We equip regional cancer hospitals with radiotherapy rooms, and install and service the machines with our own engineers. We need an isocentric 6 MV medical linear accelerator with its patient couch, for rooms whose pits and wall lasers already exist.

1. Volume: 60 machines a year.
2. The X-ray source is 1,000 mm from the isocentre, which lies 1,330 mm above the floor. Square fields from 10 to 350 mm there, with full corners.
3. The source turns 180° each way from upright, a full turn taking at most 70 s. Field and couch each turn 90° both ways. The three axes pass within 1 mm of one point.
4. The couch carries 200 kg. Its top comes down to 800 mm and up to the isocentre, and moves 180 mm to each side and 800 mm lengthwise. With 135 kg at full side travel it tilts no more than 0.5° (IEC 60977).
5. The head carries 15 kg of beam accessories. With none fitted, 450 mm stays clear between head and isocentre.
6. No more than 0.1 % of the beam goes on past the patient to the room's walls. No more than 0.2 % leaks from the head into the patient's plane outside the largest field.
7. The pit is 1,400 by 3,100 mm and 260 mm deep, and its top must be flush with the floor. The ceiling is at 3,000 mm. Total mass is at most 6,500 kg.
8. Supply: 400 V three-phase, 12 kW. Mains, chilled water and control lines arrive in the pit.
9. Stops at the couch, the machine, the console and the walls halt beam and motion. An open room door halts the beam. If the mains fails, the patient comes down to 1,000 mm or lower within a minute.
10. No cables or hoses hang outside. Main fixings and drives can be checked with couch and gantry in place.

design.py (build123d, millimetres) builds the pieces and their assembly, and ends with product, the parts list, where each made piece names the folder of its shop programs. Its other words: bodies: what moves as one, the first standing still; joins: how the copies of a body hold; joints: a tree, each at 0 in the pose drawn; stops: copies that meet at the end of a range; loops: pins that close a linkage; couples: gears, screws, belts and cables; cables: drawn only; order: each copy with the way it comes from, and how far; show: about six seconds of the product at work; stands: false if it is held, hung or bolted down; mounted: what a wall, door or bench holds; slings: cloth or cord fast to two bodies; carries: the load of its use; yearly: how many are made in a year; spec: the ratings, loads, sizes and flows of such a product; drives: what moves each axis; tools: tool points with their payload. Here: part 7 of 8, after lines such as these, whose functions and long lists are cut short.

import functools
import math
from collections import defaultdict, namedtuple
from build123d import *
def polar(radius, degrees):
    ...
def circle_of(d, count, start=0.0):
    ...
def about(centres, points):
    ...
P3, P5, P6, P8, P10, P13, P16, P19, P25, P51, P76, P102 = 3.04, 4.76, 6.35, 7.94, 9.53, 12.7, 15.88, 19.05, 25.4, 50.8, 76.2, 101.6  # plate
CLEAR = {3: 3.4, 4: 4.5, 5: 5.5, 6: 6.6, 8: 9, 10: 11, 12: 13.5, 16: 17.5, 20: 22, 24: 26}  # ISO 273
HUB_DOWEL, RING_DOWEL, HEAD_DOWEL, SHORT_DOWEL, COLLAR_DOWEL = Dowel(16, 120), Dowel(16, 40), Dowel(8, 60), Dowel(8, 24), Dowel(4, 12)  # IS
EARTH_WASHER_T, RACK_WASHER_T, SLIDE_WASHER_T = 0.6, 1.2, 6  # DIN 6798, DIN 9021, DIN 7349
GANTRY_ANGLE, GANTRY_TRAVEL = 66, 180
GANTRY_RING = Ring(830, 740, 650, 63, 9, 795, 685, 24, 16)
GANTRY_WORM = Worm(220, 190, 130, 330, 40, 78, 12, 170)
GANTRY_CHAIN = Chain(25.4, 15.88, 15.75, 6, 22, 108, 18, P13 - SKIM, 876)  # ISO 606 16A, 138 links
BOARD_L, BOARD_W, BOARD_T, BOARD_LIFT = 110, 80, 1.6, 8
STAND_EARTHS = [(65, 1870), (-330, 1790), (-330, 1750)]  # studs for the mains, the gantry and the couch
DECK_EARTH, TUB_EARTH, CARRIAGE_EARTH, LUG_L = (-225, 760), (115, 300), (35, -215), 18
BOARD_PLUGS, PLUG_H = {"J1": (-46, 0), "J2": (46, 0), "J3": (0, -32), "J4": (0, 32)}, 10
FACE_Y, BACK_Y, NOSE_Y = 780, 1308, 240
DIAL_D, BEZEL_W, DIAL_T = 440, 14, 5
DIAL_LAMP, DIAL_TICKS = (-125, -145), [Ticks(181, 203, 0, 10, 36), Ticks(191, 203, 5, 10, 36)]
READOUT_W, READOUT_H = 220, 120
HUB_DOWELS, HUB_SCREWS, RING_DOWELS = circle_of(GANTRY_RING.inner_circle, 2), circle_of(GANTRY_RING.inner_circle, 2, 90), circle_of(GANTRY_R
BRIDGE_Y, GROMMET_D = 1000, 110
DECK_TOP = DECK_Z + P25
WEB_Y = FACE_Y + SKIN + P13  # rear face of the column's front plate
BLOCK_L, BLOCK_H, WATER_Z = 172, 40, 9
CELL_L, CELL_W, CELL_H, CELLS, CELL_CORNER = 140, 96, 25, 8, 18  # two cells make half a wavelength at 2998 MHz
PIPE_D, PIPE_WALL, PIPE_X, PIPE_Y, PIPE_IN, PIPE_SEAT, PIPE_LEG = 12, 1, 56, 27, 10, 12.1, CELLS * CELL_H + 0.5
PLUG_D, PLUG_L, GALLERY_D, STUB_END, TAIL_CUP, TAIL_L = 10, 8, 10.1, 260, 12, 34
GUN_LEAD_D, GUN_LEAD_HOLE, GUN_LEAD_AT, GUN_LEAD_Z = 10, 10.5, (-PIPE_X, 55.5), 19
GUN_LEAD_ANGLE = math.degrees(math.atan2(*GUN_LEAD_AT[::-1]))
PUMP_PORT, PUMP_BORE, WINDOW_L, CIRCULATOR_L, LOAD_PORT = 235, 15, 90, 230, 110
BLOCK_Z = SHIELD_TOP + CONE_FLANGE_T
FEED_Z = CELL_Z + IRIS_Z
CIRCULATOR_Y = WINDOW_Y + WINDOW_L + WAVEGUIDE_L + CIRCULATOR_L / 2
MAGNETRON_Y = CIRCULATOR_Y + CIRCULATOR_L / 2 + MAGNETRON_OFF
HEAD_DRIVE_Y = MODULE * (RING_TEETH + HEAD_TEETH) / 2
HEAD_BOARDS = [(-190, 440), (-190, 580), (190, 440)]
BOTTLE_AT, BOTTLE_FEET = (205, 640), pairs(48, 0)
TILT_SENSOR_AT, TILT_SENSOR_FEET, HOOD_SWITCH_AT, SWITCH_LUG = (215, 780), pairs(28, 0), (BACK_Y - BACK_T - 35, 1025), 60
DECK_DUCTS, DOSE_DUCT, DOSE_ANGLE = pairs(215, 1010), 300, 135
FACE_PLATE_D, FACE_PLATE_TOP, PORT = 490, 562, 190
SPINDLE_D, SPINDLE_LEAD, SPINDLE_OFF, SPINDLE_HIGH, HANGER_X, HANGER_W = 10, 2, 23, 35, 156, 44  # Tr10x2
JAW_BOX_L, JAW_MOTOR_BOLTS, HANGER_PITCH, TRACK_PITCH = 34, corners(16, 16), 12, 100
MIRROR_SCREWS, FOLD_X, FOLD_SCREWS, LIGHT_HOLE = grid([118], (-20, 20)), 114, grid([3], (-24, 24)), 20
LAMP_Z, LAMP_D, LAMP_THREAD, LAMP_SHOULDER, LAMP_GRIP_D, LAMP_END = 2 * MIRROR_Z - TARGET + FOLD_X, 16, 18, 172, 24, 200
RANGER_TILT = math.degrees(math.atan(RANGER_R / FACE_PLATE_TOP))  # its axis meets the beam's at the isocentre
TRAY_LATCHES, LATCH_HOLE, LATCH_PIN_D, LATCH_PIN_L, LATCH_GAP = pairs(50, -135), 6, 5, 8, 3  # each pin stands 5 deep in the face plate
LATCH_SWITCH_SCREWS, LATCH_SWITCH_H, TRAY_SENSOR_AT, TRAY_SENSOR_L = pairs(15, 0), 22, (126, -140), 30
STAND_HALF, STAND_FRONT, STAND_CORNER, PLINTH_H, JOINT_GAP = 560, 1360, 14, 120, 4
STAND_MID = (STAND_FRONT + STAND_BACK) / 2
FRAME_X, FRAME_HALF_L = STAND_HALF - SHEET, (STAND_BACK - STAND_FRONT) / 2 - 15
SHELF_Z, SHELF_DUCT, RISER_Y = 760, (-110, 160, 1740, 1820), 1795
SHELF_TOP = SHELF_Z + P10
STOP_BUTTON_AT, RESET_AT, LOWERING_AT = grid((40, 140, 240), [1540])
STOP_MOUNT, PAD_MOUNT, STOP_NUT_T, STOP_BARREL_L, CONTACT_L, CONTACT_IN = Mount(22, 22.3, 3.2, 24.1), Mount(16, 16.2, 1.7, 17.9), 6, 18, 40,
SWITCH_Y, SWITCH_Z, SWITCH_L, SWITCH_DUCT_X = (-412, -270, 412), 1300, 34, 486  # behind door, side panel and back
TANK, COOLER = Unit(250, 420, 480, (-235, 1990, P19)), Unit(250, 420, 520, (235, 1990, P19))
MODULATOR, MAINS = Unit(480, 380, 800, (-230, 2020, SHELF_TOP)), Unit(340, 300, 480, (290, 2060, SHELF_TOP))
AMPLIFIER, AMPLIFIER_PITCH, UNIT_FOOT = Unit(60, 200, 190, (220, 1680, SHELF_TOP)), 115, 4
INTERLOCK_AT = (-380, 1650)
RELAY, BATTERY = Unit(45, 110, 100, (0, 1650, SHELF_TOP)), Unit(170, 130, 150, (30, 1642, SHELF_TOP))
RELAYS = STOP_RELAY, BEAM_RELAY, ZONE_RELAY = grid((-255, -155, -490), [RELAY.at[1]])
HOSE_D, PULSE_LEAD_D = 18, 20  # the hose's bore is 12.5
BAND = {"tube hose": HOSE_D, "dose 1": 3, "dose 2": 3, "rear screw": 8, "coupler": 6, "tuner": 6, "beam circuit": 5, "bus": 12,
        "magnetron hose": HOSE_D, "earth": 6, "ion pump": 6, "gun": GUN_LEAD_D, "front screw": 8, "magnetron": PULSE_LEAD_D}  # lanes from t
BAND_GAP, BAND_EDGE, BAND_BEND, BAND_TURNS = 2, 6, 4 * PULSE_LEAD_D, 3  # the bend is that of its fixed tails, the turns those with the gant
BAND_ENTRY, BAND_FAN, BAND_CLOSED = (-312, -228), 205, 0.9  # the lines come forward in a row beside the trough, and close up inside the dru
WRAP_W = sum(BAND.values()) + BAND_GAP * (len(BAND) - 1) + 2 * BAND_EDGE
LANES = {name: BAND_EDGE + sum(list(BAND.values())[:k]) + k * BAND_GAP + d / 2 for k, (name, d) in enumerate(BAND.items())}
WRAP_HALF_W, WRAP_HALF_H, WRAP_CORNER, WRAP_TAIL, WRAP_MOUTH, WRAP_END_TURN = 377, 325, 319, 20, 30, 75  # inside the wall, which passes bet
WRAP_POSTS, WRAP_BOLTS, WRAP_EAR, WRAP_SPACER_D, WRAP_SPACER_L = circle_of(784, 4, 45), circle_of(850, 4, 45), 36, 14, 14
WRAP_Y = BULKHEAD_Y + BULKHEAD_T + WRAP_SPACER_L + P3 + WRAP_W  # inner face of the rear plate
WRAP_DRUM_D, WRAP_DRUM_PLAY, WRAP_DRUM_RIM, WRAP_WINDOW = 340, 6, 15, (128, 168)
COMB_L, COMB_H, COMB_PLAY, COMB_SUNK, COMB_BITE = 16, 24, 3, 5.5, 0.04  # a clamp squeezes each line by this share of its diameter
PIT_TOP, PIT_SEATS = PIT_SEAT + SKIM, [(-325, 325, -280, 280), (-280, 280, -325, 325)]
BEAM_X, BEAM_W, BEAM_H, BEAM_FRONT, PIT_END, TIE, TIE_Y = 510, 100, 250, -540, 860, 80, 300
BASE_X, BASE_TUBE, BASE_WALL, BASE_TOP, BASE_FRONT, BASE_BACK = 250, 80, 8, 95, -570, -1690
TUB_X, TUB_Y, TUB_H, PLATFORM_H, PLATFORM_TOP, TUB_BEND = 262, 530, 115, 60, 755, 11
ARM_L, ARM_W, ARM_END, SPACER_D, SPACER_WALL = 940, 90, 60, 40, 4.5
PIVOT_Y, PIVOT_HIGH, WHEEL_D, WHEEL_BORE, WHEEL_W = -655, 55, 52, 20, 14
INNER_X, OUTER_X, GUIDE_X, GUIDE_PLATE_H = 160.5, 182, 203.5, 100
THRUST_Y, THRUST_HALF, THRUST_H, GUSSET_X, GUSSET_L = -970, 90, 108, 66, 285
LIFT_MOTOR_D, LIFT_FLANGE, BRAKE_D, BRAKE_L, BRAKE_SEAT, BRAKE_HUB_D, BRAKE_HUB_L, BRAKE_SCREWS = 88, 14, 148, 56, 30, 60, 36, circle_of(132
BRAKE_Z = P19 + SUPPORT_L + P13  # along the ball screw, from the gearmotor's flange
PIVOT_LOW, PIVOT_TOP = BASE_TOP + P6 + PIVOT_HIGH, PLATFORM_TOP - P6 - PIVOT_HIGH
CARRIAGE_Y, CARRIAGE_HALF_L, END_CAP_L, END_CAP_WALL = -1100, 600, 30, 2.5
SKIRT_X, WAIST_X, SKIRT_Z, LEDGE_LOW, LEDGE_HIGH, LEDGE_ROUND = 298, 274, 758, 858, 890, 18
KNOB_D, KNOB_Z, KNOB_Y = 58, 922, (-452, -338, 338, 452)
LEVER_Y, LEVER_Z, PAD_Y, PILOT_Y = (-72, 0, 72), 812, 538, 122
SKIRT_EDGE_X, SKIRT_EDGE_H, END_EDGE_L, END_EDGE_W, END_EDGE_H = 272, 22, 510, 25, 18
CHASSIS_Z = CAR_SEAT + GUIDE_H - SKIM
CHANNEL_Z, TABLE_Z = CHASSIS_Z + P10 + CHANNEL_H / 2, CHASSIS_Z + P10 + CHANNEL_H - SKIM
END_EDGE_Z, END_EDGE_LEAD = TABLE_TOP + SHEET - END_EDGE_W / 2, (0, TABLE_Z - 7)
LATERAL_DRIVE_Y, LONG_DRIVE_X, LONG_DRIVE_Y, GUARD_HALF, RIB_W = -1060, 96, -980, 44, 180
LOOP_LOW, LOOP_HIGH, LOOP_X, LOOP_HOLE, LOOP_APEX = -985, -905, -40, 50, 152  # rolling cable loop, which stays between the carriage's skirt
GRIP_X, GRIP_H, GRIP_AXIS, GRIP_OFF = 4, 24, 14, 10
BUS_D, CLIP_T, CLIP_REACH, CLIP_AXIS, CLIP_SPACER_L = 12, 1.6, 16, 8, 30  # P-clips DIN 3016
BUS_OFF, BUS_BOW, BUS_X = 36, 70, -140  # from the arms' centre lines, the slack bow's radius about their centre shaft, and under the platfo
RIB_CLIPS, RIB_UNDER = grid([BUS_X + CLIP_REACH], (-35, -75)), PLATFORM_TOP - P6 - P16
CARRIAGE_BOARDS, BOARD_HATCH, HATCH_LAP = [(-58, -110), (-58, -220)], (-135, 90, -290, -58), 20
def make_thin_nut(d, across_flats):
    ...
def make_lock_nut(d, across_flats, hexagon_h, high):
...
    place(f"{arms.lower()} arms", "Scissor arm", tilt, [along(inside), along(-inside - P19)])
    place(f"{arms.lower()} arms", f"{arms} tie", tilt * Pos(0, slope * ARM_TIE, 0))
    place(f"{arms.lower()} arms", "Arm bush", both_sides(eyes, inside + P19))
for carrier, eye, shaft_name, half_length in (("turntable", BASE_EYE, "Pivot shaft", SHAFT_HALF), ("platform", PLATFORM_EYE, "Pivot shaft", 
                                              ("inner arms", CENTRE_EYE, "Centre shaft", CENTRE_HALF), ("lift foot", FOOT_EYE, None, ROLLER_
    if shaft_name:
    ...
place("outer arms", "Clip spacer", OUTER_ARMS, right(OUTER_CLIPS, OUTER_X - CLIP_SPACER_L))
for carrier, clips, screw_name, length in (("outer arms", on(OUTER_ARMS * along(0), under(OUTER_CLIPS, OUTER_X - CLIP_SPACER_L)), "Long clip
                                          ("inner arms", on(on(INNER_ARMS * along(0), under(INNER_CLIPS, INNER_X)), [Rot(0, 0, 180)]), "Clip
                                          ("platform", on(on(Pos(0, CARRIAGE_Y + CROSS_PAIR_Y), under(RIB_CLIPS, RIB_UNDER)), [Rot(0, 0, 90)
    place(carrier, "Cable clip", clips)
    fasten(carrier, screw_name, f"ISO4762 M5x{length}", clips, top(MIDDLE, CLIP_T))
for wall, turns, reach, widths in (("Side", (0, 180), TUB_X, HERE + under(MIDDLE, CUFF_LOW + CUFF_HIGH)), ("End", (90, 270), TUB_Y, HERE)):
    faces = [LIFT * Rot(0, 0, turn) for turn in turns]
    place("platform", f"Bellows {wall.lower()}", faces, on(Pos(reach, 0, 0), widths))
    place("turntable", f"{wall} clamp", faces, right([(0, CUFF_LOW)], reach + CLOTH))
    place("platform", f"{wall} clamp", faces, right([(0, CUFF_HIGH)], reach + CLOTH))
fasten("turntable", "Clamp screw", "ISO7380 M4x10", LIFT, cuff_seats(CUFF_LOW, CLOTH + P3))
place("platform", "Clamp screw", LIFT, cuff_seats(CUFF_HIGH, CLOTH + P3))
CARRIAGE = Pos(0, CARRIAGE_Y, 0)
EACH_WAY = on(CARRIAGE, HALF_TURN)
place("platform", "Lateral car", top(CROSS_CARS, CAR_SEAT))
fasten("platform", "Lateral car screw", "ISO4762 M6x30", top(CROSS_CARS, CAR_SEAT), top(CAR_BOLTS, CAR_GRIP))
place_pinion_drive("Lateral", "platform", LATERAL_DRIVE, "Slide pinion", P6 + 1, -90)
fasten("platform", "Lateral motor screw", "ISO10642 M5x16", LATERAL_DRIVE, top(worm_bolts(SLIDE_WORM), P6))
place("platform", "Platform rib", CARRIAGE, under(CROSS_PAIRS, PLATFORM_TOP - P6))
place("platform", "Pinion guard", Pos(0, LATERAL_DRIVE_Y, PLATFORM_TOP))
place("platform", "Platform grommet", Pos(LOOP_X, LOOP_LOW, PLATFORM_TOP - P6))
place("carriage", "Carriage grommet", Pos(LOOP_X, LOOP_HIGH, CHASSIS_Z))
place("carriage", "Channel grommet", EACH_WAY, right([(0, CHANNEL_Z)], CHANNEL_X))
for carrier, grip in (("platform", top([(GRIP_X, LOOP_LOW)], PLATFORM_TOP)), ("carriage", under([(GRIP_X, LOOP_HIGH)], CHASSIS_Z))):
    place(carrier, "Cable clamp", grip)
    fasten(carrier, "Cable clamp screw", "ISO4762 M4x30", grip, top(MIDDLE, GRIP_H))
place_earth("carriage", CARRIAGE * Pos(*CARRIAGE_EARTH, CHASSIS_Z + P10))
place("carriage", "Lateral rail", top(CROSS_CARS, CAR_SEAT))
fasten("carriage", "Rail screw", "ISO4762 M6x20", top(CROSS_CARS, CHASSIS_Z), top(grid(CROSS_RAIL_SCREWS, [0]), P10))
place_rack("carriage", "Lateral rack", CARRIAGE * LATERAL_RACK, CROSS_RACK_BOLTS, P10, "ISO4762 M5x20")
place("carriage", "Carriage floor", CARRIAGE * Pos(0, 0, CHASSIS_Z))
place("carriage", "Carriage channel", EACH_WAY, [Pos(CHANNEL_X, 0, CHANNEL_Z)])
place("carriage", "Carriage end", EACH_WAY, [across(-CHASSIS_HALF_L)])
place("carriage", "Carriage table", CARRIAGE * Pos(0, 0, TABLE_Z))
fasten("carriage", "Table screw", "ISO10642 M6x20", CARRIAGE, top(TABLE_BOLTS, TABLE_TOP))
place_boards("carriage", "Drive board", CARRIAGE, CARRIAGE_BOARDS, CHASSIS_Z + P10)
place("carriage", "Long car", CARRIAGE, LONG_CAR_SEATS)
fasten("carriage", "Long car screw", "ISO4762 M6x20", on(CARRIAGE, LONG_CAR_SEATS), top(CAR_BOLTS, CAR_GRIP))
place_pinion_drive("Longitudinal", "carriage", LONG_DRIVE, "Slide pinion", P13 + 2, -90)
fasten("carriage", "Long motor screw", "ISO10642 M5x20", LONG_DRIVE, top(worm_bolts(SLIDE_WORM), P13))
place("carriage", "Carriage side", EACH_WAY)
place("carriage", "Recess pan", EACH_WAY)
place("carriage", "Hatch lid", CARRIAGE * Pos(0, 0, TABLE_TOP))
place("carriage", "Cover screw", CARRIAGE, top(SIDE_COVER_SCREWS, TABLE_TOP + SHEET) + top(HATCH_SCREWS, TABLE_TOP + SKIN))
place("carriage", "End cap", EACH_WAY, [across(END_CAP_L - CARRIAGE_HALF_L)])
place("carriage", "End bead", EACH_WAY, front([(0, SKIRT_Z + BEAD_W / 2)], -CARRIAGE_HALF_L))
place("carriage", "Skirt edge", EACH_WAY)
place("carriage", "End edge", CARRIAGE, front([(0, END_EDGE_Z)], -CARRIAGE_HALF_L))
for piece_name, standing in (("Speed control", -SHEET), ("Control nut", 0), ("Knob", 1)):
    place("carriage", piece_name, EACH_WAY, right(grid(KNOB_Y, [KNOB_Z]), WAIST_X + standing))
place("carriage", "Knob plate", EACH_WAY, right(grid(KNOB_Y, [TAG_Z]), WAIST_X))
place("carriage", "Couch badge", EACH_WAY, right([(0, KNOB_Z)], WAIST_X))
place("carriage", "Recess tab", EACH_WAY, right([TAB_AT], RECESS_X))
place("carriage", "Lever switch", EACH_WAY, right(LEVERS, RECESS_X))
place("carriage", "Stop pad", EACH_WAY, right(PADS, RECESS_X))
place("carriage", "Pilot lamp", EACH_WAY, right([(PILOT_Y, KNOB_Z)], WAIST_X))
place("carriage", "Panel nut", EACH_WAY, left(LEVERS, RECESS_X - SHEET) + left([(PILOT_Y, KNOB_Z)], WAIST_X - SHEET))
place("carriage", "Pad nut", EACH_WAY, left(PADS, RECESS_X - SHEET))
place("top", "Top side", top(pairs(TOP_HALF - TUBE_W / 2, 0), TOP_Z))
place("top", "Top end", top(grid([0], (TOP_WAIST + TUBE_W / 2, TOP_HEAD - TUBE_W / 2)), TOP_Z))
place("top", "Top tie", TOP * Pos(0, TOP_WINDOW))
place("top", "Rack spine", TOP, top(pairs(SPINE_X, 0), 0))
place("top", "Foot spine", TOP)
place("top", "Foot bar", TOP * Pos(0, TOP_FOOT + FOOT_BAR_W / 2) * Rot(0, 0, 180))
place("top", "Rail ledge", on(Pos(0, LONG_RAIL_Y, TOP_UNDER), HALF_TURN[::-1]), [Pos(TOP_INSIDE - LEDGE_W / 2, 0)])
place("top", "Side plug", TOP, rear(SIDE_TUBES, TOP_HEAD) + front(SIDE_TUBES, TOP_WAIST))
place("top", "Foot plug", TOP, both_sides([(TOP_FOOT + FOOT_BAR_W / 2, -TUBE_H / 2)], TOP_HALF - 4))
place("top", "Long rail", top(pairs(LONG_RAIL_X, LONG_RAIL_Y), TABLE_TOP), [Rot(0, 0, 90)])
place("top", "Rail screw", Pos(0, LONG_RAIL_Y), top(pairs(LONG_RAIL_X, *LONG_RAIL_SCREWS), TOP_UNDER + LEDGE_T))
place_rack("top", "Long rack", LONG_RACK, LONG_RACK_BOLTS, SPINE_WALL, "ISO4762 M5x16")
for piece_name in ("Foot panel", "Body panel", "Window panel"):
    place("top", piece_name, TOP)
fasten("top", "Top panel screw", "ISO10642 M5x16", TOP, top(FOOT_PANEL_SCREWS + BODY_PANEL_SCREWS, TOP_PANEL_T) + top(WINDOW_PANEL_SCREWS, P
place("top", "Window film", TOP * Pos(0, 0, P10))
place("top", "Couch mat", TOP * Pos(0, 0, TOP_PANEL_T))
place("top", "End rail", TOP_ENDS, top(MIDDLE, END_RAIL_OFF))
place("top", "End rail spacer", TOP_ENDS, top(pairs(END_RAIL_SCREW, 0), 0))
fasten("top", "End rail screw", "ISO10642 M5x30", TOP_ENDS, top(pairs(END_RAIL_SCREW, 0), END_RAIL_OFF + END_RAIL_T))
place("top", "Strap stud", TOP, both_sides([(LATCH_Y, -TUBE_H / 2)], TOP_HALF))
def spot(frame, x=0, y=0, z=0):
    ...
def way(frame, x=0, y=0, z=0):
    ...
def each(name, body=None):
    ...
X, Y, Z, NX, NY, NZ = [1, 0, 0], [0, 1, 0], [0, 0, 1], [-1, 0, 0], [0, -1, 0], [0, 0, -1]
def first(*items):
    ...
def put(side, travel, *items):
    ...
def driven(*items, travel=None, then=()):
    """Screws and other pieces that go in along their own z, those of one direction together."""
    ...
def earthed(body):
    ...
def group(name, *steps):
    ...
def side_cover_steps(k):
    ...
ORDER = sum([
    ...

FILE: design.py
    group("right bellows", first("Bellows side-1"), put(NY, 30, "Bellows side-2")), group("left bellows", first("Bellows side-3"), put(Y, 30, "Bellows side-4")),
    put(X, 100, "@right bellows"), put(NX, 100, "@left bellows"), put(Y, 100, "Bellows end-1"), put(NY, 100, "Bellows end-2"),
    driven("Side clamp", "End clamp", travel=60), driven("Clamp screw"),
    # carriage
    *(put(Z, 60, f"Lateral rail-{k}", f"Lateral car-{k}") for k in (1, 2, 3, 4)), driven("Lateral car screw"),
    group("chassis", first("Carriage floor"), put(Z, 50, "Carriage channel"), driven("Carriage end", travel=50), put(NZ, 50, "Lateral rack"),
          driven(each("Rack washer", "carriage"), "Lateral rack screw", travel=220),
          driven("Carriage grommet", "Channel grommet", "Cable clamp-2", travel=220), driven("Cable clamp screw-2"), earthed("carriage"),
          driven(each("Board spacer", "carriage"), each("Drive board", "carriage"), travel=220), driven(each("Board screw", "carriage"))),
    put(Z, 100, "@chassis"), driven(each("Rail screw", "carriage")),
    group("table", first("Carriage table"), put(NZ, 80, "Longitudinal gearmotor", "Longitudinal output shaft"), driven("Long motor screw"), put(Z, 60, "Slide pinion-2"), driven("Pinion set screw-3")),
    put(Z, 120, "@table"), driven("Table screw"),
    side_cover_steps(1), side_cover_steps(2), put(X, 100, "@side cover 1"), put(NX, 100, "@side cover 2"), put(Z, 60, "Hatch lid"), driven(each("Cover screw", "carriage")),
    driven("End cap", "End bead", "End edge", travel=60),
    *(put(Z, 60, f"Long rail-{k}", each("Long car")[2 * k - 2:2 * k]) for k in (1, 2)), driven("Long car screw"),
    # top
    group("top", first("Top side-1"), put(X, 100, "Rail ledge-1"), put(X, 100, "Top end", "Top tie"), put(X, 100, "Top side-2"), put(NZ, 100, "Rail ledge-2"), put(Z, 100, "Rack spine"),
          put(NY, 50, "Foot spine"), put(NY, 50, "Foot bar"), driven("Side plug", "Foot plug", "End rail spacer", "End rail", "Strap stud", travel=30), driven("End rail screw"),
          put(NZ, 60, "Long rack"), driven(each("Rack washer", "top"), "Long rack screw", travel=80)),
    put(Z, 100, "@top"), driven(each("Rail screw", "top")), put(Z, 50, "Foot panel", "Body panel", "Window panel"), driven("Top panel screw"), put(Z, 50, "Couch mat", "Window film"),
], [])


# ================================================================ cables and hoses
def run(body, *points, frame=Location()):
    return [(body, (ROOM * frame * Pos(p)).position) for p in points]


def in_gantry(*points):
    return run("gantry", *points, frame=GANTRY)


def cable(d, finish, *runs, bend=0):
    """A cable along straight runs, bent round each corner at four diameters, or at the radius given."""
    points = sum(runs, [])
    legs = [b - a for (_, a), (_, b) in zip(points, points[1:])]
    wants = [0, *((bend or 4 * d) * math.tan(math.radians(a.get_angle(b)) / 2) for a, b in zip(legs, legs[1:])), 0]
    room = [min(1, 0.97 * leg.length / (a + b or 1)) for leg, a, b in zip(legs, wants, wants[1:])]
    through = [(*points[0], legs[0])]
    for k, (body, corner) in enumerate(points[1:-1], 1):
        back, before, after = wants[k] * min(room[k - 1], room[k]), legs[k - 1].normalized(), legs[k].normalized()
        through += [(body, corner - before * back, before), (body, corner + after * back, after)] if back > d / 2 else [(body, corner, before + after)]
    through.append((*points[-1], legs[-1]))
    return {"d": d, "finish": finish, "through": [[body, [round(v, 2) for v in at], [round(v, 4) for v in heading.normalized()]] for body, at, heading in through]}


def bowed(*held):
    """One cable from lengths that are held, with a free bow from each to the next."""
    return {**held[0], "through": sum((length["through"] for length in held), [])}


def plug(board, z, name, rise):
    """The top of a plug on a board, and the point above it where its cable turns."""
    x, y = about([board], [BOARD_PLUGS[name]])[0]
    return (x, y, z + BOARD_LIFT + BOARD_T + PLUG_H), (x, y, z + rise)


def spiral(d, lane):
    """From the wall's clamp along the wall to its crown, and on clockwise to the drum's clamp in turns that lie ever closer; the inner ones go round with the drum."""
    inner, outer, sweep = (WRAP_DRUM_D + d) / 2, WRAP_HALF_H - d / 2, 360 * BAND_TURNS + GANTRY_ANGLE - 90
    corner, steps = Vector(WRAP_CORNER - WRAP_HALF_W, WRAP_HALF_H - WRAP_CORNER, lane), round(sweep / 30)
    points = [("frame", corner + Vector(polar(WRAP_CORNER - d / 2, angle)), angle - 90) for angle in (150, 120, 90)]
    for k in range(1, steps):
        rest, angle = 1 - k / steps, 90 - sweep * k / steps
        radius, closing = inner + (outer - inner) * rest**1.5, 1.5 * (outer - inner) * rest**0.5 / math.radians(sweep)
        points.append(("frame" if rest > 0.5 else "gantry", Vector(*polar(radius, angle), lane), angle - 90 - math.degrees(closing / radius)))
    return {"through": [[body, spot(ROOM * TROUGH, *at), way(TROUGH, *polar(1, heading))] for body, at, heading in points]}


def wrapped(name, finish, from_stand, *on_gantry):
    """One line of the band: forward beside the trough and up into its mouth, round the spiral, in through the drum's window, and along the drum to the bridge."""
    d, lane = BAND[name], LANES[name]
    wall, drum, turn = d / 2 - WRAP_HALF_W, -(WRAP_DRUM_D + d) / 2, BAND_BEND + 2 * COMB_L
    tail, row = about([BAND_ENTRY], [polar(lane, BAND_FAN)])[0], (2 * BAND_BEND - WRAP_DRUM_D / 2 - PULSE_LEAD_D + BAND_CLOSED * (WRAP_W - lane), turn)
    lead_in = run("frame", (*tail, WRAP_Y - from_stand[-1][1].Y), (*tail, lane), (wall, -2 * WRAP_TAIL, lane), (wall, -WRAP_TAIL / 2, lane), frame=TROUGH)
    lead_out = run("gantry", (drum, 0, lane), (drum, turn, lane), (*row, lane), (*row, WRAP_W + turn), frame=WRAP_DRUM)
    return bowed(cable(d, finish, from_stand, lead_in, bend=BAND_BEND), spiral(d, lane), cable(d, finish, lead_out, bend=BAND_BEND), cable(d, finish, *on_gantry))


def climb(place, turn, duct, shift):
    """Through the bridge's grommet, then up the column and through a duct in the deck."""
    (x, z), (duct_x, duct_y) = polar(32, 45 * place), about([DECK_DUCTS[duct]], [shift])[0]
    return in_gantry((x, BRIDGE_Y + 20, z), (x, turn, z), (duct_x, turn, 260), (duct_x, duct_y, 700))


def to_couch(side):
    """Down the floor duct, along the pit, up the turntable's axis, and out through hub, disc and tongue into the tub."""
    x, low = 8 * side, PIT_TOP - P19 - TIE - 16
    return (run("frame", (x - 30, 1765, 640), (x - 30, 1765, low), (x - 110, 1200, low), (x - 110, 220, low), (x, 0, low), (x, 0, low + 60))
            + run("turntable", (x, 0, -95), (x, 0, -40), (x, -255, -40), (x, -320, 30), (x, -590, 30), (x + 20, 1.5 * x - 650, 72)))


def loop_legs(out, start, end):
    """The clamped legs, on platform and carriage, of a flat U whose bend rolls by half the lateral travel."""
    low, high = (LOOP_LOW - out, PLATFORM_TOP + GRIP_AXIS), (LOOP_HIGH + out, CHASSIS_Z - GRIP_AXIS)
    return run("platform", (start, *low), (GRIP_X + 20, *low)), run("carriage", (LOOP_APEX - 50, *low), (LOOP_APEX + out, *low), (LOOP_APEX + out, *high), (end, *high))

def couch_bus():
    """Clipped under the outer arm, in a slack bow round the far side of the centre shaft, over the inner arm and its tie, and across beside the platform's pivot, where it twists."""
    outer_x, inner_x, y, z = OUTER_X - CLIP_SPACER_L - CLIP_AXIS, INNER_X - CLIP_AXIS, LOOP_LOW - GRIP_OFF, RIB_UNDER - CLIP_AXIS
    along_arm, (low, high) = [(175, BUS_OFF), (150, BUS_OFF), (50, BUS_BOW), (0, BUS_BOW)], loop_legs(GRIP_OFF, LOOP_X + 16, LOOP_X - 13)
    return bowed(*(cable(BUS_D, GREY_LEAD, length) for length in (
        run("frame", *plug(INTERLOCK_AT, SHELF_TOP, "J3", 190), (-150, 1765, 960), (-22, 1765, 960)) + to_couch(1) + run("turntable", (outer_x, -680, 66), (outer_x, -715, BASE_TOP + 15)),
        run("outer arms", *((outer_x, s, -off) for s, off in [(300, BUS_OFF), *along_arm]), frame=OUTER_ARMS),
        run("inner arms", *((inner_x, *p) for p in along_arm[::-1]), *((x, ARM_L / 2 - 60, BUS_OFF) for x in (inner_x, inner_x - 52)), frame=INNER_ARMS),
        run("platform", (BUS_X + 52, PIVOT_Y - 65, z), (BUS_X, PIVOT_Y - 65, z), (BUS_X, y, z), (LOOP_X - 28, y, z)) + low,
        high + run("carriage", (LOOP_X - 13, LOOP_HIGH + GRIP_OFF, CHASSIS_Z + P10 + 100), *plug(LATERAL_BOARD, CHASSIS_Z + P10, "J1", 100)[::-1]))))


def lateral_motor_lead():
    x, y, z = LOOP_X - 5, LOOP_LOW + GRIP_OFF, 717
    low, high = loop_legs(-GRIP_OFF, x, x)
    return bowed(cable(7, BLACK_LEAD, run("platform", (120, LATERAL_DRIVE_Y + 36, z), (120, y, z), (x, y, z)), low),
                 cable(7, BLACK_LEAD, high, run("carriage", (x, LOOP_HIGH - GRIP_OFF, CHASSIS_Z + P10 + 85), *plug(LATERAL_BOARD, CHASSIS_Z + P10, "J2", 85)[::-1])))


def earth_lug(body, k=0):
    """The last run of an earth wire, into its lug."""
    lug = [at for carrier, at in COPIES["Earth lug"] if carrier == body][k]
    return run(body, (LUG_L + 30, 0, 3.2), (LUG_L, 0, 3.2), frame=lug)


BLACK_LEAD, GREY_LEAD, RED_LEAD, EARTH_LEAD, HOSE = "black rubber", "#70757a plastic", "#a3281e plastic", "green plastic", "#2f6fb0 plastic"
AMPLIFIER_X, AMPLIFIER_BACK = [x for x, _ in amplifier_places()], AMPLIFIER.at[1] + AMPLIFIER.deep / 2
MAINS_FRONT, MAINS_SIDE, MODULATOR_FRONT = MAINS.at[1] - MAINS.deep / 2, MAINS.at[0] - MAINS.wide / 2, MODULATOR.at[1] - MODULATOR.deep / 2
BUSHING_Z, NIPPLE_Z = P19 + TANK.high + 40, P19 + 405
HOSE_Z = BLOCK_Z + WATER_Z
UNDER_WRAP = 220  # above the shelf, where leads cross between the amplifiers and the trough
LOWER_BOARD, UPPER_BOARD, TURN_BOARD = HEAD_BOARDS
LATERAL_BOARD, LONG_BOARD = about([(0, CARRIAGE_Y)], CARRIAGE_BOARDS)
LATCH_X, LATCH_LEAD = TRAY_LATCHES[1][0], (TRAY_LATCHES[1][1], FACE_PLATE_TOP + LATCH_SWITCH_H - 6)


def from_amplifier(k, low):
    return run("frame", (AMPLIFIER_X[k], AMPLIFIER_BACK, 860), (AMPLIFIER_X[k], AMPLIFIER_BACK + 50, 860), (AMPLIFIER_X[k], AMPLIFIER_BACK + 50, low))


def from_modulator(x, z):
    return run("frame", (x, MODULATOR_FRONT, z), (x, RISER_Y, z))


def terminal(unit, at, x, y, rise):
    """A terminal on top of a relay or of the battery unit, and the point above it where its cable turns."""
    return (at[0] + x, at[1] + y, SHELF_TOP + unit.high), (at[0] + x, at[1] + y, SHELF_TOP + rise)


def button_leads(start, button, deep=28):
    """Up behind the cable wrap to the like buttons on both sides of the stand."""
    end, y, z, foot = STAND_HALF - deep, STAND_MID + button[0], button[1], start[-1]
    return [cable(5, GREY_LEAD, run("frame", *start, (*foot[:2], z), (s * (end - 37), foot[1], z), (s * (end - 37), y, z), (s * end, y, z))) for s in (1, -1)]


def cover_leads(side):
    """From the beam relay to the three cover switches of one side; the door's passes through the bulkhead."""
    x, end, z = side * SWITCH_DUCT_X, side * (FRAME_X - P13 - SWITCH_L), SWITCH_Z + 30
    start = [*terminal(RELAY, BEAM_RELAY, 10 * side, -30, UNDER_WRAP), (x, BEAM_RELAY[1] - 30, SHELF_TOP + UNDER_WRAP), (x, BEAM_RELAY[1] - 30, z)]
    return [cable(4, GREY_LEAD, run("frame", *start, (x, STAND_MID + y, z), (x, STAND_MID + y, SWITCH_Z), (end, STAND_MID + y, SWITCH_Z))) for y in SWITCH_Y]


def to_collimator(board, name, k, *points):
    """Down through the deck, in a slack loop inside the chin, and in between the collimator's pillars."""
    x, z = 20 * k - 60, 792 - 6 * k
    return in_gantry(*plug(board, DECK_TOP, name, 60 + 10 * k), (x, 680, DECK_TOP + 60 + 10 * k), (x, 680, z), (180, 680, z), (180, 400, z), (-180, 400, z)) + run("collimator", (-100, 240, z), *points, frame=COLLIMATOR)


def jaw_motor_lead(name, jaws, frame, foot, plate, standing):
    motor = COLLIMATOR.inverse() * spindle_frame(jaws, frame, foot, standing) * Pos(HANGER_X + P10 + JAW_BOX_L / 2, 0, HANGER_W / 2 + 55)
    return spot(motor, y=50), spot(motor, y=16)


def control_leads(frame, board):
    """From a board's hand plug through the web of a channel to each knob, lever, stop pad and lamp of one side."""
    ends = [(WAIST_X - 24, y, KNOB_Z) for y in (*KNOB_Y, PILOT_Y)] + [(RECESS_X - 28, y, z) for y, z in LEVERS + PADS]
    web = about([(0, CHANNEL_Z)], circle_of(14, len(ends)))
    return [cable(3, GREY_LEAD, run("carriage", *plug(board, CHASSIS_Z + P10, "J4", 45)), run("carriage", (100, -60, hole[1]), (115, *hole), (190, *hole), (230, y, z), (x, y, z), frame=frame)) for hole, (x, y, z) in zip(web, ends)]


# Rails, all from the mains unit, which takes 400 V three-phase at 22 A through the floor duct:
#   400 V 12 A   the modulator's high voltage alone, through the two beam contactors; its pulses go to the tank, and from there in screened cables at 45 kV 110 A to the magnetron and at 25 kV to the gun
#   230 V 4 A    the modulator's standby input, on a breaker of its own ahead of all contactors: the three heaters, ion pump, both dose channels and fans stay on when door or stop trips
#   230 V 2.5 A  water cooler, and the charger of the battery unit
#   180 V 12 A   three servo amplifiers, 5 A and 10 A peak each, through the two motion contactors
#   24 V 20 A    stop and beam relay; through the motion contactors the brakes and the interlock board, and from there by an 8 A fuse each the gantry bus (7.2 A) and the couch bus (7.3 A)
# Each motor cable holds the armature pair, the brake pair, the potentiometer and the cam switches:
#   lift 500 W, turntable 150 W, gantry 550 W with tachometer: amplifiers 1, 2 and 3, each with its brake output; the lift's braking resistor takes what the sinking couch gives back
#   the ball screw's own brake, 45 W, has a further pair in the lift's cable, led on from the motor's terminals; it is open only while the lift is driven, and its overspeed switch drops it at 100 rpm
#   collimator 40 W, upper and lower jaws 15 W: J2 of the three drive boards on the head deck (bridge 6 A peak)
#   lateral and long slides 60 W: J2 of the two drive boards in the carriage; knobs, levers, lamps and stop pads on their J4
#   a lever's input rests at 2.5 V, which means stop, and is thrown to 0 or 5 V
#   the sensing edges lie in the cam switches' loop of their slide, which stops within 3 mm and then runs only away from the edge
# The jaw motors have no brakes, so the brake outputs of their boards switch field lamp and rangefinder. Readout and dial lamp hang on the gantry bus, at J3 of the collimator's board.
# The console's control cable ends on terminals in the mains unit; from there the RS-485 pair goes on in the interlock board's cable, and set point and position in each amplifier's.
# The tilt sensor, on J4 of the upper jaws' board, reads the gantry itself; the gantry stops if it differs from the gearmotor's potentiometers by half a degree.
# Tray sensor and latch switches are on J4 of the lower jaws' board: with a tray in the grooves, gantry, collimator and beam wait until both its pins are home.
# Both monitor chambers, the ion pump, the tuner, and the circulator's coupler and arc detector go to the modulator's rack, whose fans are its own. The console is left out.
# Stop circuit: two channels run from the stop relay through J4 of the interlock board, the stops on the console outside the room and on its walls (by the floor duct),
#   both stand buttons and the four couch pads; links in the last board's J3 close them.
#   The stop relay drops the motion contactors and the beam relay, and the brakes fall in. It comes back only by a reset button, and only if all contactors have opened.
# Beam circuit: two channels run from the beam relay through room door and console, the seven cover switches, and the switches for water flow and SF6 pressure.
#   The beam relay drops the beam contactors and the modulator's discharge switch; it is reset from the console.
# Zone circuit: the zone relay, which the battery unit feeds, holds while the cam switches read the lift above -90, or above -230 with the gantry upright, or the gantry within 20 degrees of level.
#   Dropped, it bars the gantry's amplifier, and the way down on the lift's amplifier and on the battery unit; the couch can always rise.
# With the mains off or a stop pressed, a lowering button on the stand arms the battery unit. While a lift lever on the couch is then held down, its second pole (two cores of the couch bus)
#   has the unit put 24 V on both lift brakes and its converter's 180 V on the armature: from the isocentre's height the couch is down in 36 s.
# Water: cooler, tube, water load, magnetron, cooler; 7 l/min take 5 kW with a rise of 10 K, and lose 0.4 bar in hoses and tube.
# Each cable is drawn as its sheath and holds all the cores of what it feeds
CABLES = [
    # stand
    cable(20, BLACK_LEAD, run("frame", (45, 1790, -200), (45, 1790, 1000), (45, 1980, 1000), (MAINS_SIDE, 1980, 1000))),
    cable(16, BLACK_LEAD, run("frame", (MAINS_SIDE, 2120, 1100), (MODULATOR.at[0] + MODULATOR.wide / 2, 2120, 1100))),
    cable(9, BLACK_LEAD, run("frame", (MAINS_SIDE, 2060, 1100), (MODULATOR.at[0] + MODULATOR.wide / 2, 2060, 1100))),
    cable(16, RED_LEAD, run("frame", (-85, MODULATOR_FRONT, 900), (-85, 1768, 900), (-85, 1768, 620), (TANK.at[0], 1870, 620), (TANK.at[0], 1870, BUSHING_Z))),
    cable(9, BLACK_LEAD, run("frame", (135, MAINS_FRONT, 860), (135, 1800, 860), (135, 1800, 600), (180, 1870, 460), (180, 1870, P19 + 320))),
    *(cable(9, BLACK_LEAD, run("frame", (x - 10, MAINS_FRONT, 1100), (x - 10, 1730, 1100), (x - 10, 1730, SHELF_TOP + AMPLIFIER.high + 14))) for x in AMPLIFIER_X),
    cable(11, GREY_LEAD, run("frame", (150, MAINS_FRONT, 980), (150, 1595, 980), (-426, 1595, 980), *plug(INTERLOCK_AT, SHELF_TOP, "J1", 130)[::-1])),
    cable(12, GREY_LEAD, run("frame", (55, 1752, -200), (55, 1752, 1080), (-140, 1752, 1080), (-140, MODULATOR_FRONT, 1080))),
    cable(10, GREY_LEAD, run("frame", (68, 1808, -200), (68, 1808, 940), (68, 1950, 940), (MAINS_SIDE, 1950, 940))),
    # stop circuit and emergency lowering
    *button_leads([*plug(INTERLOCK_AT, SHELF_TOP, "J4", 150), (-250, 1688, 990)], STOP_BUTTON_AT, STOP_BARREL_L - CONTACT_IN + CONTACT_L),
    cable(7, GREY_LEAD, run("frame", (-60, 1748, -200), (-60, 1748, 930), (-330, 1725, 930), *plug(INTERLOCK_AT, SHELF_TOP, "J4", 160)[::-1])),
    *button_leads([*terminal(RELAY, STOP_RELAY, 10, 10, 150), (-225, 1700, 990)], RESET_AT),
    *button_leads([*terminal(BATTERY, BATTERY.at, 30, -10, 175), (60, 1712, 970)], LOWERING_AT),
    cable(6, GREY_LEAD, run("frame", *plug(INTERLOCK_AT, SHELF_TOP, "J4", 150), *terminal(RELAY, STOP_RELAY, -10, 10, 150)[::-1])),
    cable(5, GREY_LEAD, run("frame", *terminal(RELAY, STOP_RELAY, 10, -10, 140), *terminal(RELAY, BEAM_RELAY, -10, -10, 140)[::-1])),
    *(cable(7, GREY_LEAD, run("frame", *terminal(RELAY, relay, 0, 30, rise), (relay[0], 1735, SHELF_TOP + rise), (170, 1735, SHELF_TOP + rise), (170, MAINS_FRONT, SHELF_TOP + rise)))
      for relay, rise in ((STOP_RELAY, 400), (BEAM_RELAY, 380))),
    cable(6, BLACK_LEAD, run("frame", *terminal(BATTERY, BATTERY.at, 60, 25, 190), (145, 1690, SHELF_TOP + 190), (145, MAINS_FRONT, SHELF_TOP + 190))),
    cable(9, BLACK_LEAD, run("frame", *terminal(BATTERY, BATTERY.at, 60, -15, 190), (AMPLIFIER_X[0] - 10, 1630, SHELF_TOP + 265), (AMPLIFIER_X[0] - 10, 1630, SHELF_TOP + AMPLIFIER.high + 14))),
    cable(4, GREY_LEAD, run("frame", *terminal(BATTERY, BATTERY.at, -70, 35, 190), (-200, 1733, 960))),
    # zone relay: to the amplifiers of lift and gantry, and to the battery unit
    *(cable(6, GREY_LEAD, run("frame", *terminal(RELAY, ZONE_RELAY, 10, y, UNDER_WRAP), *((x - back, ZONE_RELAY[1] + y, SHELF_TOP + rise) for back, rise in ((100, UNDER_WRAP), (50, 240), (10, 240), (10, AMPLIFIER.high + 14)))))
      for x, y in ((AMPLIFIER_X[0], 0), (AMPLIFIER_X[2], -10))),
    cable(5, GREY_LEAD, run("frame", *terminal(RELAY, ZONE_RELAY, -10, -38, UNDER_WRAP), *terminal(BATTERY, BATTERY.at, -70, -35, UNDER_WRAP)[::-1])),
    # beam circuit: covers, room door and console, water flow, modulator, SF6 pressure and hood
    *cover_leads(1), *cover_leads(-1),
    cable(8, GREY_LEAD, run("frame", (25, 1750, -200), (25, 1750, 1020), (-115, 1750, 1020), *terminal(RELAY, BEAM_RELAY, 14, 20, 250)[::-1])),
    cable(5, GREY_LEAD, run("frame", (270, 1850, P19 + 380), (270, 1850, 720), (120, 1810, 720), (120, 1810, 990), (-110, 1810, 990), *terminal(RELAY, BEAM_RELAY, 14, 5, 220)[::-1])),
    cable(6, GREY_LEAD, run("frame", *terminal(RELAY, BEAM_RELAY, -14, 20, 140), (BEAM_RELAY[0] - 14, MODULATOR_FRONT, SHELF_TOP + 140))),
    wrapped("beam circuit", GREY_LEAD, run("frame", *terminal(RELAY, BEAM_RELAY, -14, 5, 200), (-169, 1725, SHELF_TOP + 200)), climb(7.5, 965, 1, (-25, -15)),
          in_gantry((190, 995, 1075), (262, 940, 1075), (262, 740, 1075), (205, 700, 1075), (205, BOTTLE_AT[1] + 20, 1075))),
    cable(5, GREY_LEAD, run("gantry", (0, 0, -SWITCH_L), (0, 0, -SWITCH_L - 35), frame=HOOD_SWITCH), in_gantry((335, 1190, 1085), (335, BOTTLE_AT[1], 1085), (BOTTLE_AT[0] + 20, BOTTLE_AT[1], 1080))),
    *(cable(16, HOSE, run("frame", (x, y, -200), (x, y, 350), (260, y, 350))) for x, y in ((-20, 1830), (20, 1860))),
    # the three large motors
    cable(12, BLACK_LEAD, from_amplifier(2, 640), run("frame", (510, 1700, 497), (510, 1553, 497), (452, 1553, 497))),
    cable(12, BLACK_LEAD, from_amplifier(1, 680), run("frame", (5, 1765, 680), (5, 1765, -198), (340, 1300, -170), (340, 654, -170), (282, 654, -170))),
    cable(12, BLACK_LEAD, from_amplifier(0, 640), to_couch(-1), run("turntable", (109, -715, 72), (109, -720, PIVOT_LOW - 25), (109, -785, PIVOT_LOW + 5), (LIFT_MOTOR_D / 2, -785, PIVOT_LOW + 5))),
    cable(6, BLACK_LEAD, run("turntable", (37, -710, PIVOT_LOW - 16), (88, -710, PIVOT_LOW - 16), (88, -830, PIVOT_LOW - 16), (109, THRUST_Y - BRAKE_Z - 30, PIVOT_LOW), (BRAKE_D / 2, THRUST_Y - BRAKE_Z - 30, PIVOT_LOW))),
    # through the cable wrap
    wrapped("magnetron", RED_LEAD, run("frame", (TANK.at[0], 1990, BUSHING_Z), (TANK.at[0], 1990, 660), (5, RISER_Y, 660), (5, RISER_Y, 1010)), climb(5, 880, 1, (15, 20)),
          in_gantry((230, 1030, FEED_Z), (230, MAGNETRON_Y + 72, FEED_Z), (22, MAGNETRON_Y + 72, FEED_Z))),
    wrapped("gun", RED_LEAD, run("frame", (TANK.at[0], 2110, BUSHING_Z), (TANK.at[0], 2110, 700), (-50, RISER_Y, 700), (-50, 1775, 1020)), climb(5.75, 880, 0, (25, -20)),
          in_gantry((-190, 990, 1040), (-190, 600, 1040), (-PIPE_X, 420, HOSE_Z + 15), (*GUN_LEAD_AT, HOSE_Z + 15)), run("gantry", (*GUN_LEAD_AT, GUN_LEAD_Z), (*polar(12, GUN_LEAD_ANGLE), GUN_LEAD_Z), frame=GUN_CAN)),
    wrapped("magnetron hose", HOSE, run("frame", (305, 1830, NIPPLE_Z), (305, 1830, 520), (105, 1765, 520), (105, 1770, 1150)), climb(2, 920, 1, (-20, 20)),
          in_gantry((195, 1030, 1135), (25, 1030, 1135), (25, MAGNETRON_Y - 46, FEED_Z + 32))),
    wrapped("tube hose", HOSE, run("frame", (305, 1880, NIPPLE_Z), (305, 1880, 560), (80, 1765, 560), (80, 1765, 880), (80, 1812, 1100)), climb(0.5, 900, 0, (25, 10)),
          in_gantry((-190, 1020, HOSE_Z), (-190, 560, HOSE_Z), (-PIPE_X, 400, HOSE_Z), (-PIPE_X, STUB_END + TAIL_L, HOSE_Z))),
    wrapped("bus", GREY_LEAD, run("frame", *plug(INTERLOCK_AT, SHELF_TOP, "J2", 120), (-340, 1745, 940)), climb(6.5, 930, 0, (-20, -20)),
          in_gantry((-235, 990, DECK_TOP + 75), *plug(UPPER_BOARD, DECK_TOP, "J1", 75)[::-1])),
    wrapped("ion pump", RED_LEAD, from_modulator(-120, 1420), climb(2.75, 950, 0, (0, 30)), in_gantry((-215, 1040, 1120), (-215, 560, 1120), (0, 400, 1120), (0, CELL_W / 2 + PUMP_PORT + 28, 1120))),
    wrapped("tuner", GREY_LEAD, from_modulator(-20, 1480), climb(1.25, 950, 1, (0, -25)), in_gantry((215, 985, 1150), (120, MAGNETRON_Y, 1150), (25, MAGNETRON_Y, 1150))),
    wrapped("coupler", BLACK_LEAD, from_modulator(-160, 1360), climb(7, 965, 0, (0, -35)), in_gantry((-215, 975, FEED_Z), (-215, CIRCULATOR_Y, FEED_Z), (-68, CIRCULATOR_Y, FEED_Z))),
    *(wrapped(f"dose {k + 1}", BLACK_LEAD, from_modulator(-70 - 5 * k, 1450), climb(3.5 + 0.2 * k, 965, 0, (-25, 10 + 5 * k)),
            in_gantry((-240, 1020 + 5 * k, 990), (-240, 320, 990), *((*polar(r, DOSE_ANGLE + 200 * (2 * k - 1) / r), z) for r, z in ((300, 900), (285, 862), (82, 862), (72, 872 + 4 * k), (65, 877 + 10 * k))))) for k in (0, 1)),
    # head
    cable(HOSE_D, HOSE, in_gantry((-25, MAGNETRON_Y - 46, FEED_Z + 32), (-25, 1010, 1160), (178, 985, 1160), (178, CIRCULATOR_Y + 33, FEED_Z + 32))),
    cable(HOSE_D, HOSE, in_gantry((178, CIRCULATOR_Y - 46, FEED_Z), (178, 750, FEED_Z), (110, 660, 1040), (110, 520, HOSE_Z), (PIPE_X, 400, HOSE_Z), (PIPE_X, STUB_END + TAIL_L, HOSE_Z))),
    cable(4, GREY_LEAD, in_gantry((TILT_SENSOR_AT[0], TILT_SENSOR_AT[1] - 20, DECK_TOP + 15), (TILT_SENSOR_AT[0], 733, DECK_TOP + 15), (-130, 733, DECK_TOP + 15), *plug(UPPER_BOARD, DECK_TOP, "J4", 45)[::-1])),
    cable(6, "copper", in_gantry((*BOTTLE_AT, DECK_TOP + 215), (*BOTTLE_AT, 1152), (0, CIRCULATOR_Y, 1152), (0, CIRCULATOR_Y, FEED_Z + 60))),
    cable(8, GREY_LEAD, in_gantry(*plug(UPPER_BOARD, DECK_TOP, "J3", 60), *plug(LOWER_BOARD, DECK_TOP, "J1", 60)[::-1])),
    cable(8, GREY_LEAD, in_gantry(*plug(LOWER_BOARD, DECK_TOP, "J3", 100), *plug(TURN_BOARD, DECK_TOP, "J1", 100)[::-1])),
    cable(7, BLACK_LEAD, in_gantry(*plug(TURN_BOARD, DECK_TOP, "J2", 60), (120, 510, DECK_TOP + 60), (8, 470, DECK_TOP + 32), (8, HEAD_DRIVE_Y + 170, DECK_TOP + 32))),
    cable(6, GREY_LEAD, in_gantry(*plug(TURN_BOARD, DECK_TOP, "J3", 50), (265, 408, DECK_TOP + 50), (265, 900, DECK_TOP + 50), (240, 995, DECK_TOP + 50), (240, 995, 700), (60, WEB_Y + 20, 300), (60, WEB_Y + 20, READOUT_H / 2))),
    cable(3, GREY_LEAD, in_gantry((-80, WEB_Y + 25, -READOUT_H / 2), (-80, WEB_Y + 25, -100), (DIAL_LAMP[0], WEB_Y + 25, DIAL_LAMP[1]), (DIAL_LAMP[0], FACE_Y - DIAL_T + 24, DIAL_LAMP[1]))),
    cable(6, BLACK_LEAD, to_collimator(UPPER_BOARD, "J2", 0, (-235, 70, 770), (-250, -60, 740), *jaw_motor_lead(*JAW_PAIRS[0]))),
    cable(6, BLACK_LEAD, to_collimator(LOWER_BOARD, "J2", 1, (-40, 190, 760), (110, 200, 700), *jaw_motor_lead(*JAW_PAIRS[1]))),
    cable(4, GREY_LEAD, to_collimator(UPPER_BOARD, "J2", 2, *((x, y, LAMP_Z) for x, y in ((-50, 180), (100, 170), (175, 60), (175, 8 - LAMP_END), (FOLD_X + LAMP_GRIP_D / 2, 8 - LAMP_END))))),
    cable(4, GREY_LEAD, to_collimator(LOWER_BOARD, "J4", 4, (-215, 120, 720), (-250, 25, 660), (-245, -40, 620), (-175, LATCH_LEAD[0], 600), (-LATCH_X - 10, *LATCH_LEAD))),
    cable(3, GREY_LEAD, run("collimator", (10 - LATCH_X, *LATCH_LEAD), (LATCH_X - 10, *LATCH_LEAD), frame=COLLIMATOR)),
    cable(3, GREY_LEAD, run("collimator", (LATCH_X + 10, *LATCH_LEAD), (LATCH_X + 35, *LATCH_LEAD), (LATCH_X + 45, LATCH_LEAD[0], 615), (*TRAY_SENSOR_AT, 615), (*TRAY_SENSOR_AT, FACE_PLATE_TOP + TRAY_SENSOR_L), frame=COLLIMATOR)),
    cable(4, GREY_LEAD, to_collimator(LOWER_BOARD, "J2", 3), run("collimator", (0, 0, 140), (0, 0, 85), frame=RANGER * Rot(-RANGER_TILT, 0, 0))),
    # couch
    couch_bus(),
    cable(8, GREY_LEAD, run("carriage", *plug(LATERAL_BOARD, CHASSIS_Z + P10, "J3", 60), *plug(LONG_BOARD, CHASSIS_Z + P10, "J1", 60)[::-1])),
    cable(2, GREY_LEAD, run("carriage", *((x + side, y, z) for side, order in ((-7, 1), (7, -1)) for x, y, z in plug(LONG_BOARD, CHASSIS_Z + P10, "J3", 40)[::order]))),
    lateral_motor_lead(),
    cable(7, BLACK_LEAD, run("carriage", *plug(LONG_BOARD, CHASSIS_Z + P10, "J2", 145), *((x, y, TABLE_Z - 32) for x, y in ((20, -1250), (20, LONG_DRIVE_Y + 220), (LONG_DRIVE_X - 6, LONG_DRIVE_Y + 220), (LONG_DRIVE_X - 6, LONG_DRIVE_Y + 180))))),
    *control_leads(EACH_WAY[0], LATERAL_BOARD), *control_leads(EACH_WAY[1], LONG_BOARD),
    *(cable(3, BLACK_LEAD, run("carriage", *plug(LATERAL_BOARD, CHASSIS_Z + P10, "J2", 45)),
            run("carriage", (70, -20, CHANNEL_Z), (100, 0, CHANNEL_Z), (200, 0, CHANNEL_Z), (SKIRT_EDGE_X + 4, 36, LEVER_Z), (SKIRT_EDGE_X + 4, 36, SKIRT_Z + SKIRT_EDGE_H - 0.5), frame=side)) for side in EACH_WAY),
    cable(3, BLACK_LEAD, run("carriage", *plug(LONG_BOARD, CHASSIS_Z + P10, "J2", 60)),
          run("carriage", *((END_EDGE_LEAD[0], y, END_EDGE_LEAD[1]) for y in (60 - CARRIAGE_HALF_L, -CARRIAGE_HALF_L)), frame=CARRIAGE)),
    # earth: 10 mm2 from the mains unit to the stand and from there to the gantry; the earth cores of couch bus and lift cable leave their sheaths short of the plugs
    cable(6, EARTH_LEAD, run("frame", (125, MAINS_FRONT, 830), (125, STAND_EARTHS[0][1], 830)), earth_lug("frame")),
    wrapped("earth", EARTH_LEAD, earth_lug("frame", 1)[::-1] + run("frame", (-282, 1820, 900)), climb(4, 980, 0, (-38, -2)),
          in_gantry((-253, 1008, DECK_TOP + 45), (-225, 900, DECK_TOP + 45)), earth_lug("gantry")),
    cable(4, EARTH_LEAD, run("frame", (-265, 1691.5, 960), (-265, 1710, 900)), earth_lug("frame", 2)),
    cable(4, EARTH_LEAD, run("turntable", (41, -750, PIVOT_LOW + 16), (130, -750, PIVOT_LOW + 16)), earth_lug("turntable")),
    cable(4, EARTH_LEAD, run("carriage", (-90, -1124, CHASSIS_Z + P10 + 100), (83, CARRIAGE_Y + CARRIAGE_EARTH[1], CHASSIS_Z + 60)), earth_lug("carriage")),
]

if __name__ == "__main__":
    assembly = Compound(children=[
        *placed("Floor beam", make_floor_beam()),  # Floor beam
        *placed("Pit end", make_pit_end()),  # Pit end
        *placed("Pit cover", make_pit_cover()),  # Pit cover
        *placed("Pit hatch", make_pit_hatch()),  # Pit hatch
        *placed("Floor tie", make_floor_tie()),  # Floor tie
        *placed("Pit plate", make_pit_plate()),  # Pit plate
        *placed("Sole plate", make_sole_plate()),  # Sole plate
        *placed("Hatch bearer", make_hatch_bearer()),  # Hatch bearer
        *placed("Levelling lug", make_levelling_lug()),  # Levelling lug
        *placed("Levelling screw"),  # Levelling screw
        *placed("Rim post", make_rim_post()),  # Rim post
        *placed("Floor rim", make_floor_rim()),  # Floor rim
        *placed("Stand foot", make_stand_foot()),  # Stand foot
        *placed("Stand bulkhead", make_stand_bulkhead()),  # Stand bulkhead
        *placed("Stand wall", make_stand_wall()),  # Stand wall
        *placed("Stand shelf", make_stand_shelf()),  # Stand shelf
        *placed("Upper rib", make_upper_rib()),  # Upper rib
        *placed("Lower rib", make_lower_rib()),  # Lower rib
        *placed("Stand tie", make_stand_tie()),  # Stand tie
        *placed("Grommet", make_grommet()),  # Grommet
        *placed("Door post", make_door_post()),  # Door post
        *placed("Gantry fixed ring", make_fixed_ring(GANTRY_RING, RING_DOWELS, RING_DOWEL, tapped=True)),  # Gantry fixed ring
        *placed("Gantry gearmotor", make_worm_gearmotor(GANTRY_WORM)),  # Gantry gearmotor
        *placed("Gantry output shaft", make_worm_output(GANTRY_WORM)),  # Gantry output shaft
        *placed("Gantry drive sprocket", make_drive_sprocket(GANTRY_CHAIN, GANTRY_WORM)),  # Gantry drive sprocket
        *placed("Gantry chain", make_chain(GANTRY_CHAIN, 90 - GANTRY_ANGLE)),  # Gantry chain
        *placed("Pulse tank", make_pulse_tank()),  # Pulse tank
        *placed("Water cooler", make_water_cooler()),  # Water cooler
        *placed("Modulator", make_modulator()),  # Modulator
        *placed("Mains unit", make_mains_unit()),  # Mains unit
        *placed("Servo amplifier", make_servo_amplifier()),  # Servo amplifier
        *placed("Interlock board", make_interlock_board()),  # Interlock board
        *placed("Board spacer", make_washer(3.2, 6, BOARD_LIFT)),  # Board spacer
        *placed("Earth lug", make_earth_lug()),  # Earth lug
        *placed("Right door", make_right_door()),  # Right door
        *placed("Left door", make_left_door()),  # Left door
        *placed("Stand back", make_stand_back()),  # Stand back

        *placed("Plinth", make_plinth()),  # Plinth
        *placed("Stand panel", make_stand_panel()),  # Stand panel
        *placed("Stand roof", make_stand_roof()),  # Stand roof
        *placed("Stop button", make_stop_button()),  # Stop button
        *placed("Stop button nut", make_washer(STOP_MOUNT.barrel, 29, STOP_NUT_T)),  # Stop button nut
        *placed("Contact block", make_contact_block()),  # Contact block
        *placed("Reset button", make_push_button()),  # Reset button
        *placed("Lowering button", make_push_button()),  # Lowering button
        *placed("Earth washer", make_washer(5.3, 10, EARTH_WASHER_T)),  # Earth washer
        *placed("Panel nut", make_thin_nut(12, 18)),  # Panel nut
        *placed("Gantry turning ring", make_turning_ring(GANTRY_RING, HUB_DOWELS)),  # Gantry turning ring
        *placed("Gantry sprocket", make_gantry_sprocket()),  # Gantry sprocket
        *placed("Gantry hub", make_gantry_hub()),  # Gantry hub
        *placed("Hub dowel"),  # Hub dowel
        *placed("Hub screw"),  # Hub screw
        *placed("Gantry back", make_gantry_back()),  # Gantry back
        *placed("Gantry cheek", make_gantry_cheek()),  # Gantry cheek
        *placed("Gantry web", make_gantry_web()),  # Gantry web
        *placed("Head deck", make_head_deck()),  # Head deck
        *placed("Gantry toe", make_gantry_toe()),  # Gantry toe
        *placed("Housing nose", make_housing_nose()),  # Housing nose
        *placed("Cable bridge", make_cable_bridge()),  # Cable bridge
        *placed("Wrap plate", make_wrap_plate()),  # Wrap plate
        *placed("Wrap wall", make_wrap_wall()),  # Wrap wall
        *placed("Wrap post", make_wrap_post()),  # Wrap post
        *placed("Wrap drum", make_wrap_drum()),  # Wrap drum
        *placed("Wrap foot", make_wrap_foot()),  # Wrap foot
        *placed("Wrap clamp", make_wrap_clamp()),  # Wrap clamp
        *placed("Wrap spacer", make_washer(CLEAR[6], WRAP_SPACER_D, WRAP_SPACER_L)),  # Wrap spacer
        *placed("Wrap bolt"),  # Wrap bolt
        *placed("Wrap plate screw"),  # Wrap plate screw
        *placed("Wrap foot screw"),  # Wrap foot screw
        *placed("Wrap clamp screw"),  # Wrap clamp screw
        *placed("Wrap clamp nut", make_lock_nut(5, 8, 4.7, 6.2)),  # Wrap clamp nut
        *placed("Housing post", make_housing_post()),  # Housing post
        *placed("Chin post", make_chin_post()),  # Chin post
        *placed("Panel cleat", make_panel_cleat()),  # Panel cleat
        *placed("Switch lug", make_switch_lug()),  # Switch lug
        *placed("Beam stopper", make_beam_stopper()),  # Beam stopper
        *placed("Stopper spar", make_stopper_spar()),  # Stopper spar
        *placed("Stopper knee", make_stopper_knee()),  # Stopper knee
        *placed("Stopper rim", make_stopper_rim()),  # Stopper rim
        *placed("Stopper lead", make_stopper_lead()),  # Stopper lead
        *placed("Stopper floor", make_stopper_floor()),  # Stopper floor
        *placed("Stopper post", make_stopper_post()),  # Stopper post
        *placed("Stopper screw"),  # Stopper screw
        *placed("Trim plate", make_trim_plate()),  # Trim plate
        *placed("Cassette frame", make_cassette_frame()),  # Cassette frame
        *placed("Cassette rail", make_cassette_rail()),  # Cassette rail
        *placed("Cassette stop", make_cassette_stop()),  # Cassette stop
        *placed("Back pointer", make_back_pointer()),  # Back pointer
        *placed("Grab handle", make_grab_handle()),  # Grab handle
        *placed("Shield base", make_shield_base()),  # Shield base
        *placed("Head dowel"),  # Head dowel
        *placed("Shield collar", make_shield_collar()),  # Shield collar
        *placed("Shield gate", make_shield_gate()),  # Shield gate
        *placed("Shield neck", make_shield_neck()),  # Shield neck
        *placed("Shield plug", make_shield_plug()),  # Shield plug
        *placed("Shield plug screw"),  # Shield plug screw
        *placed("Tie nut", make_tie_nut()),  # Tie nut
        *placed("Primary cone", make_primary_cone()),  # Primary cone
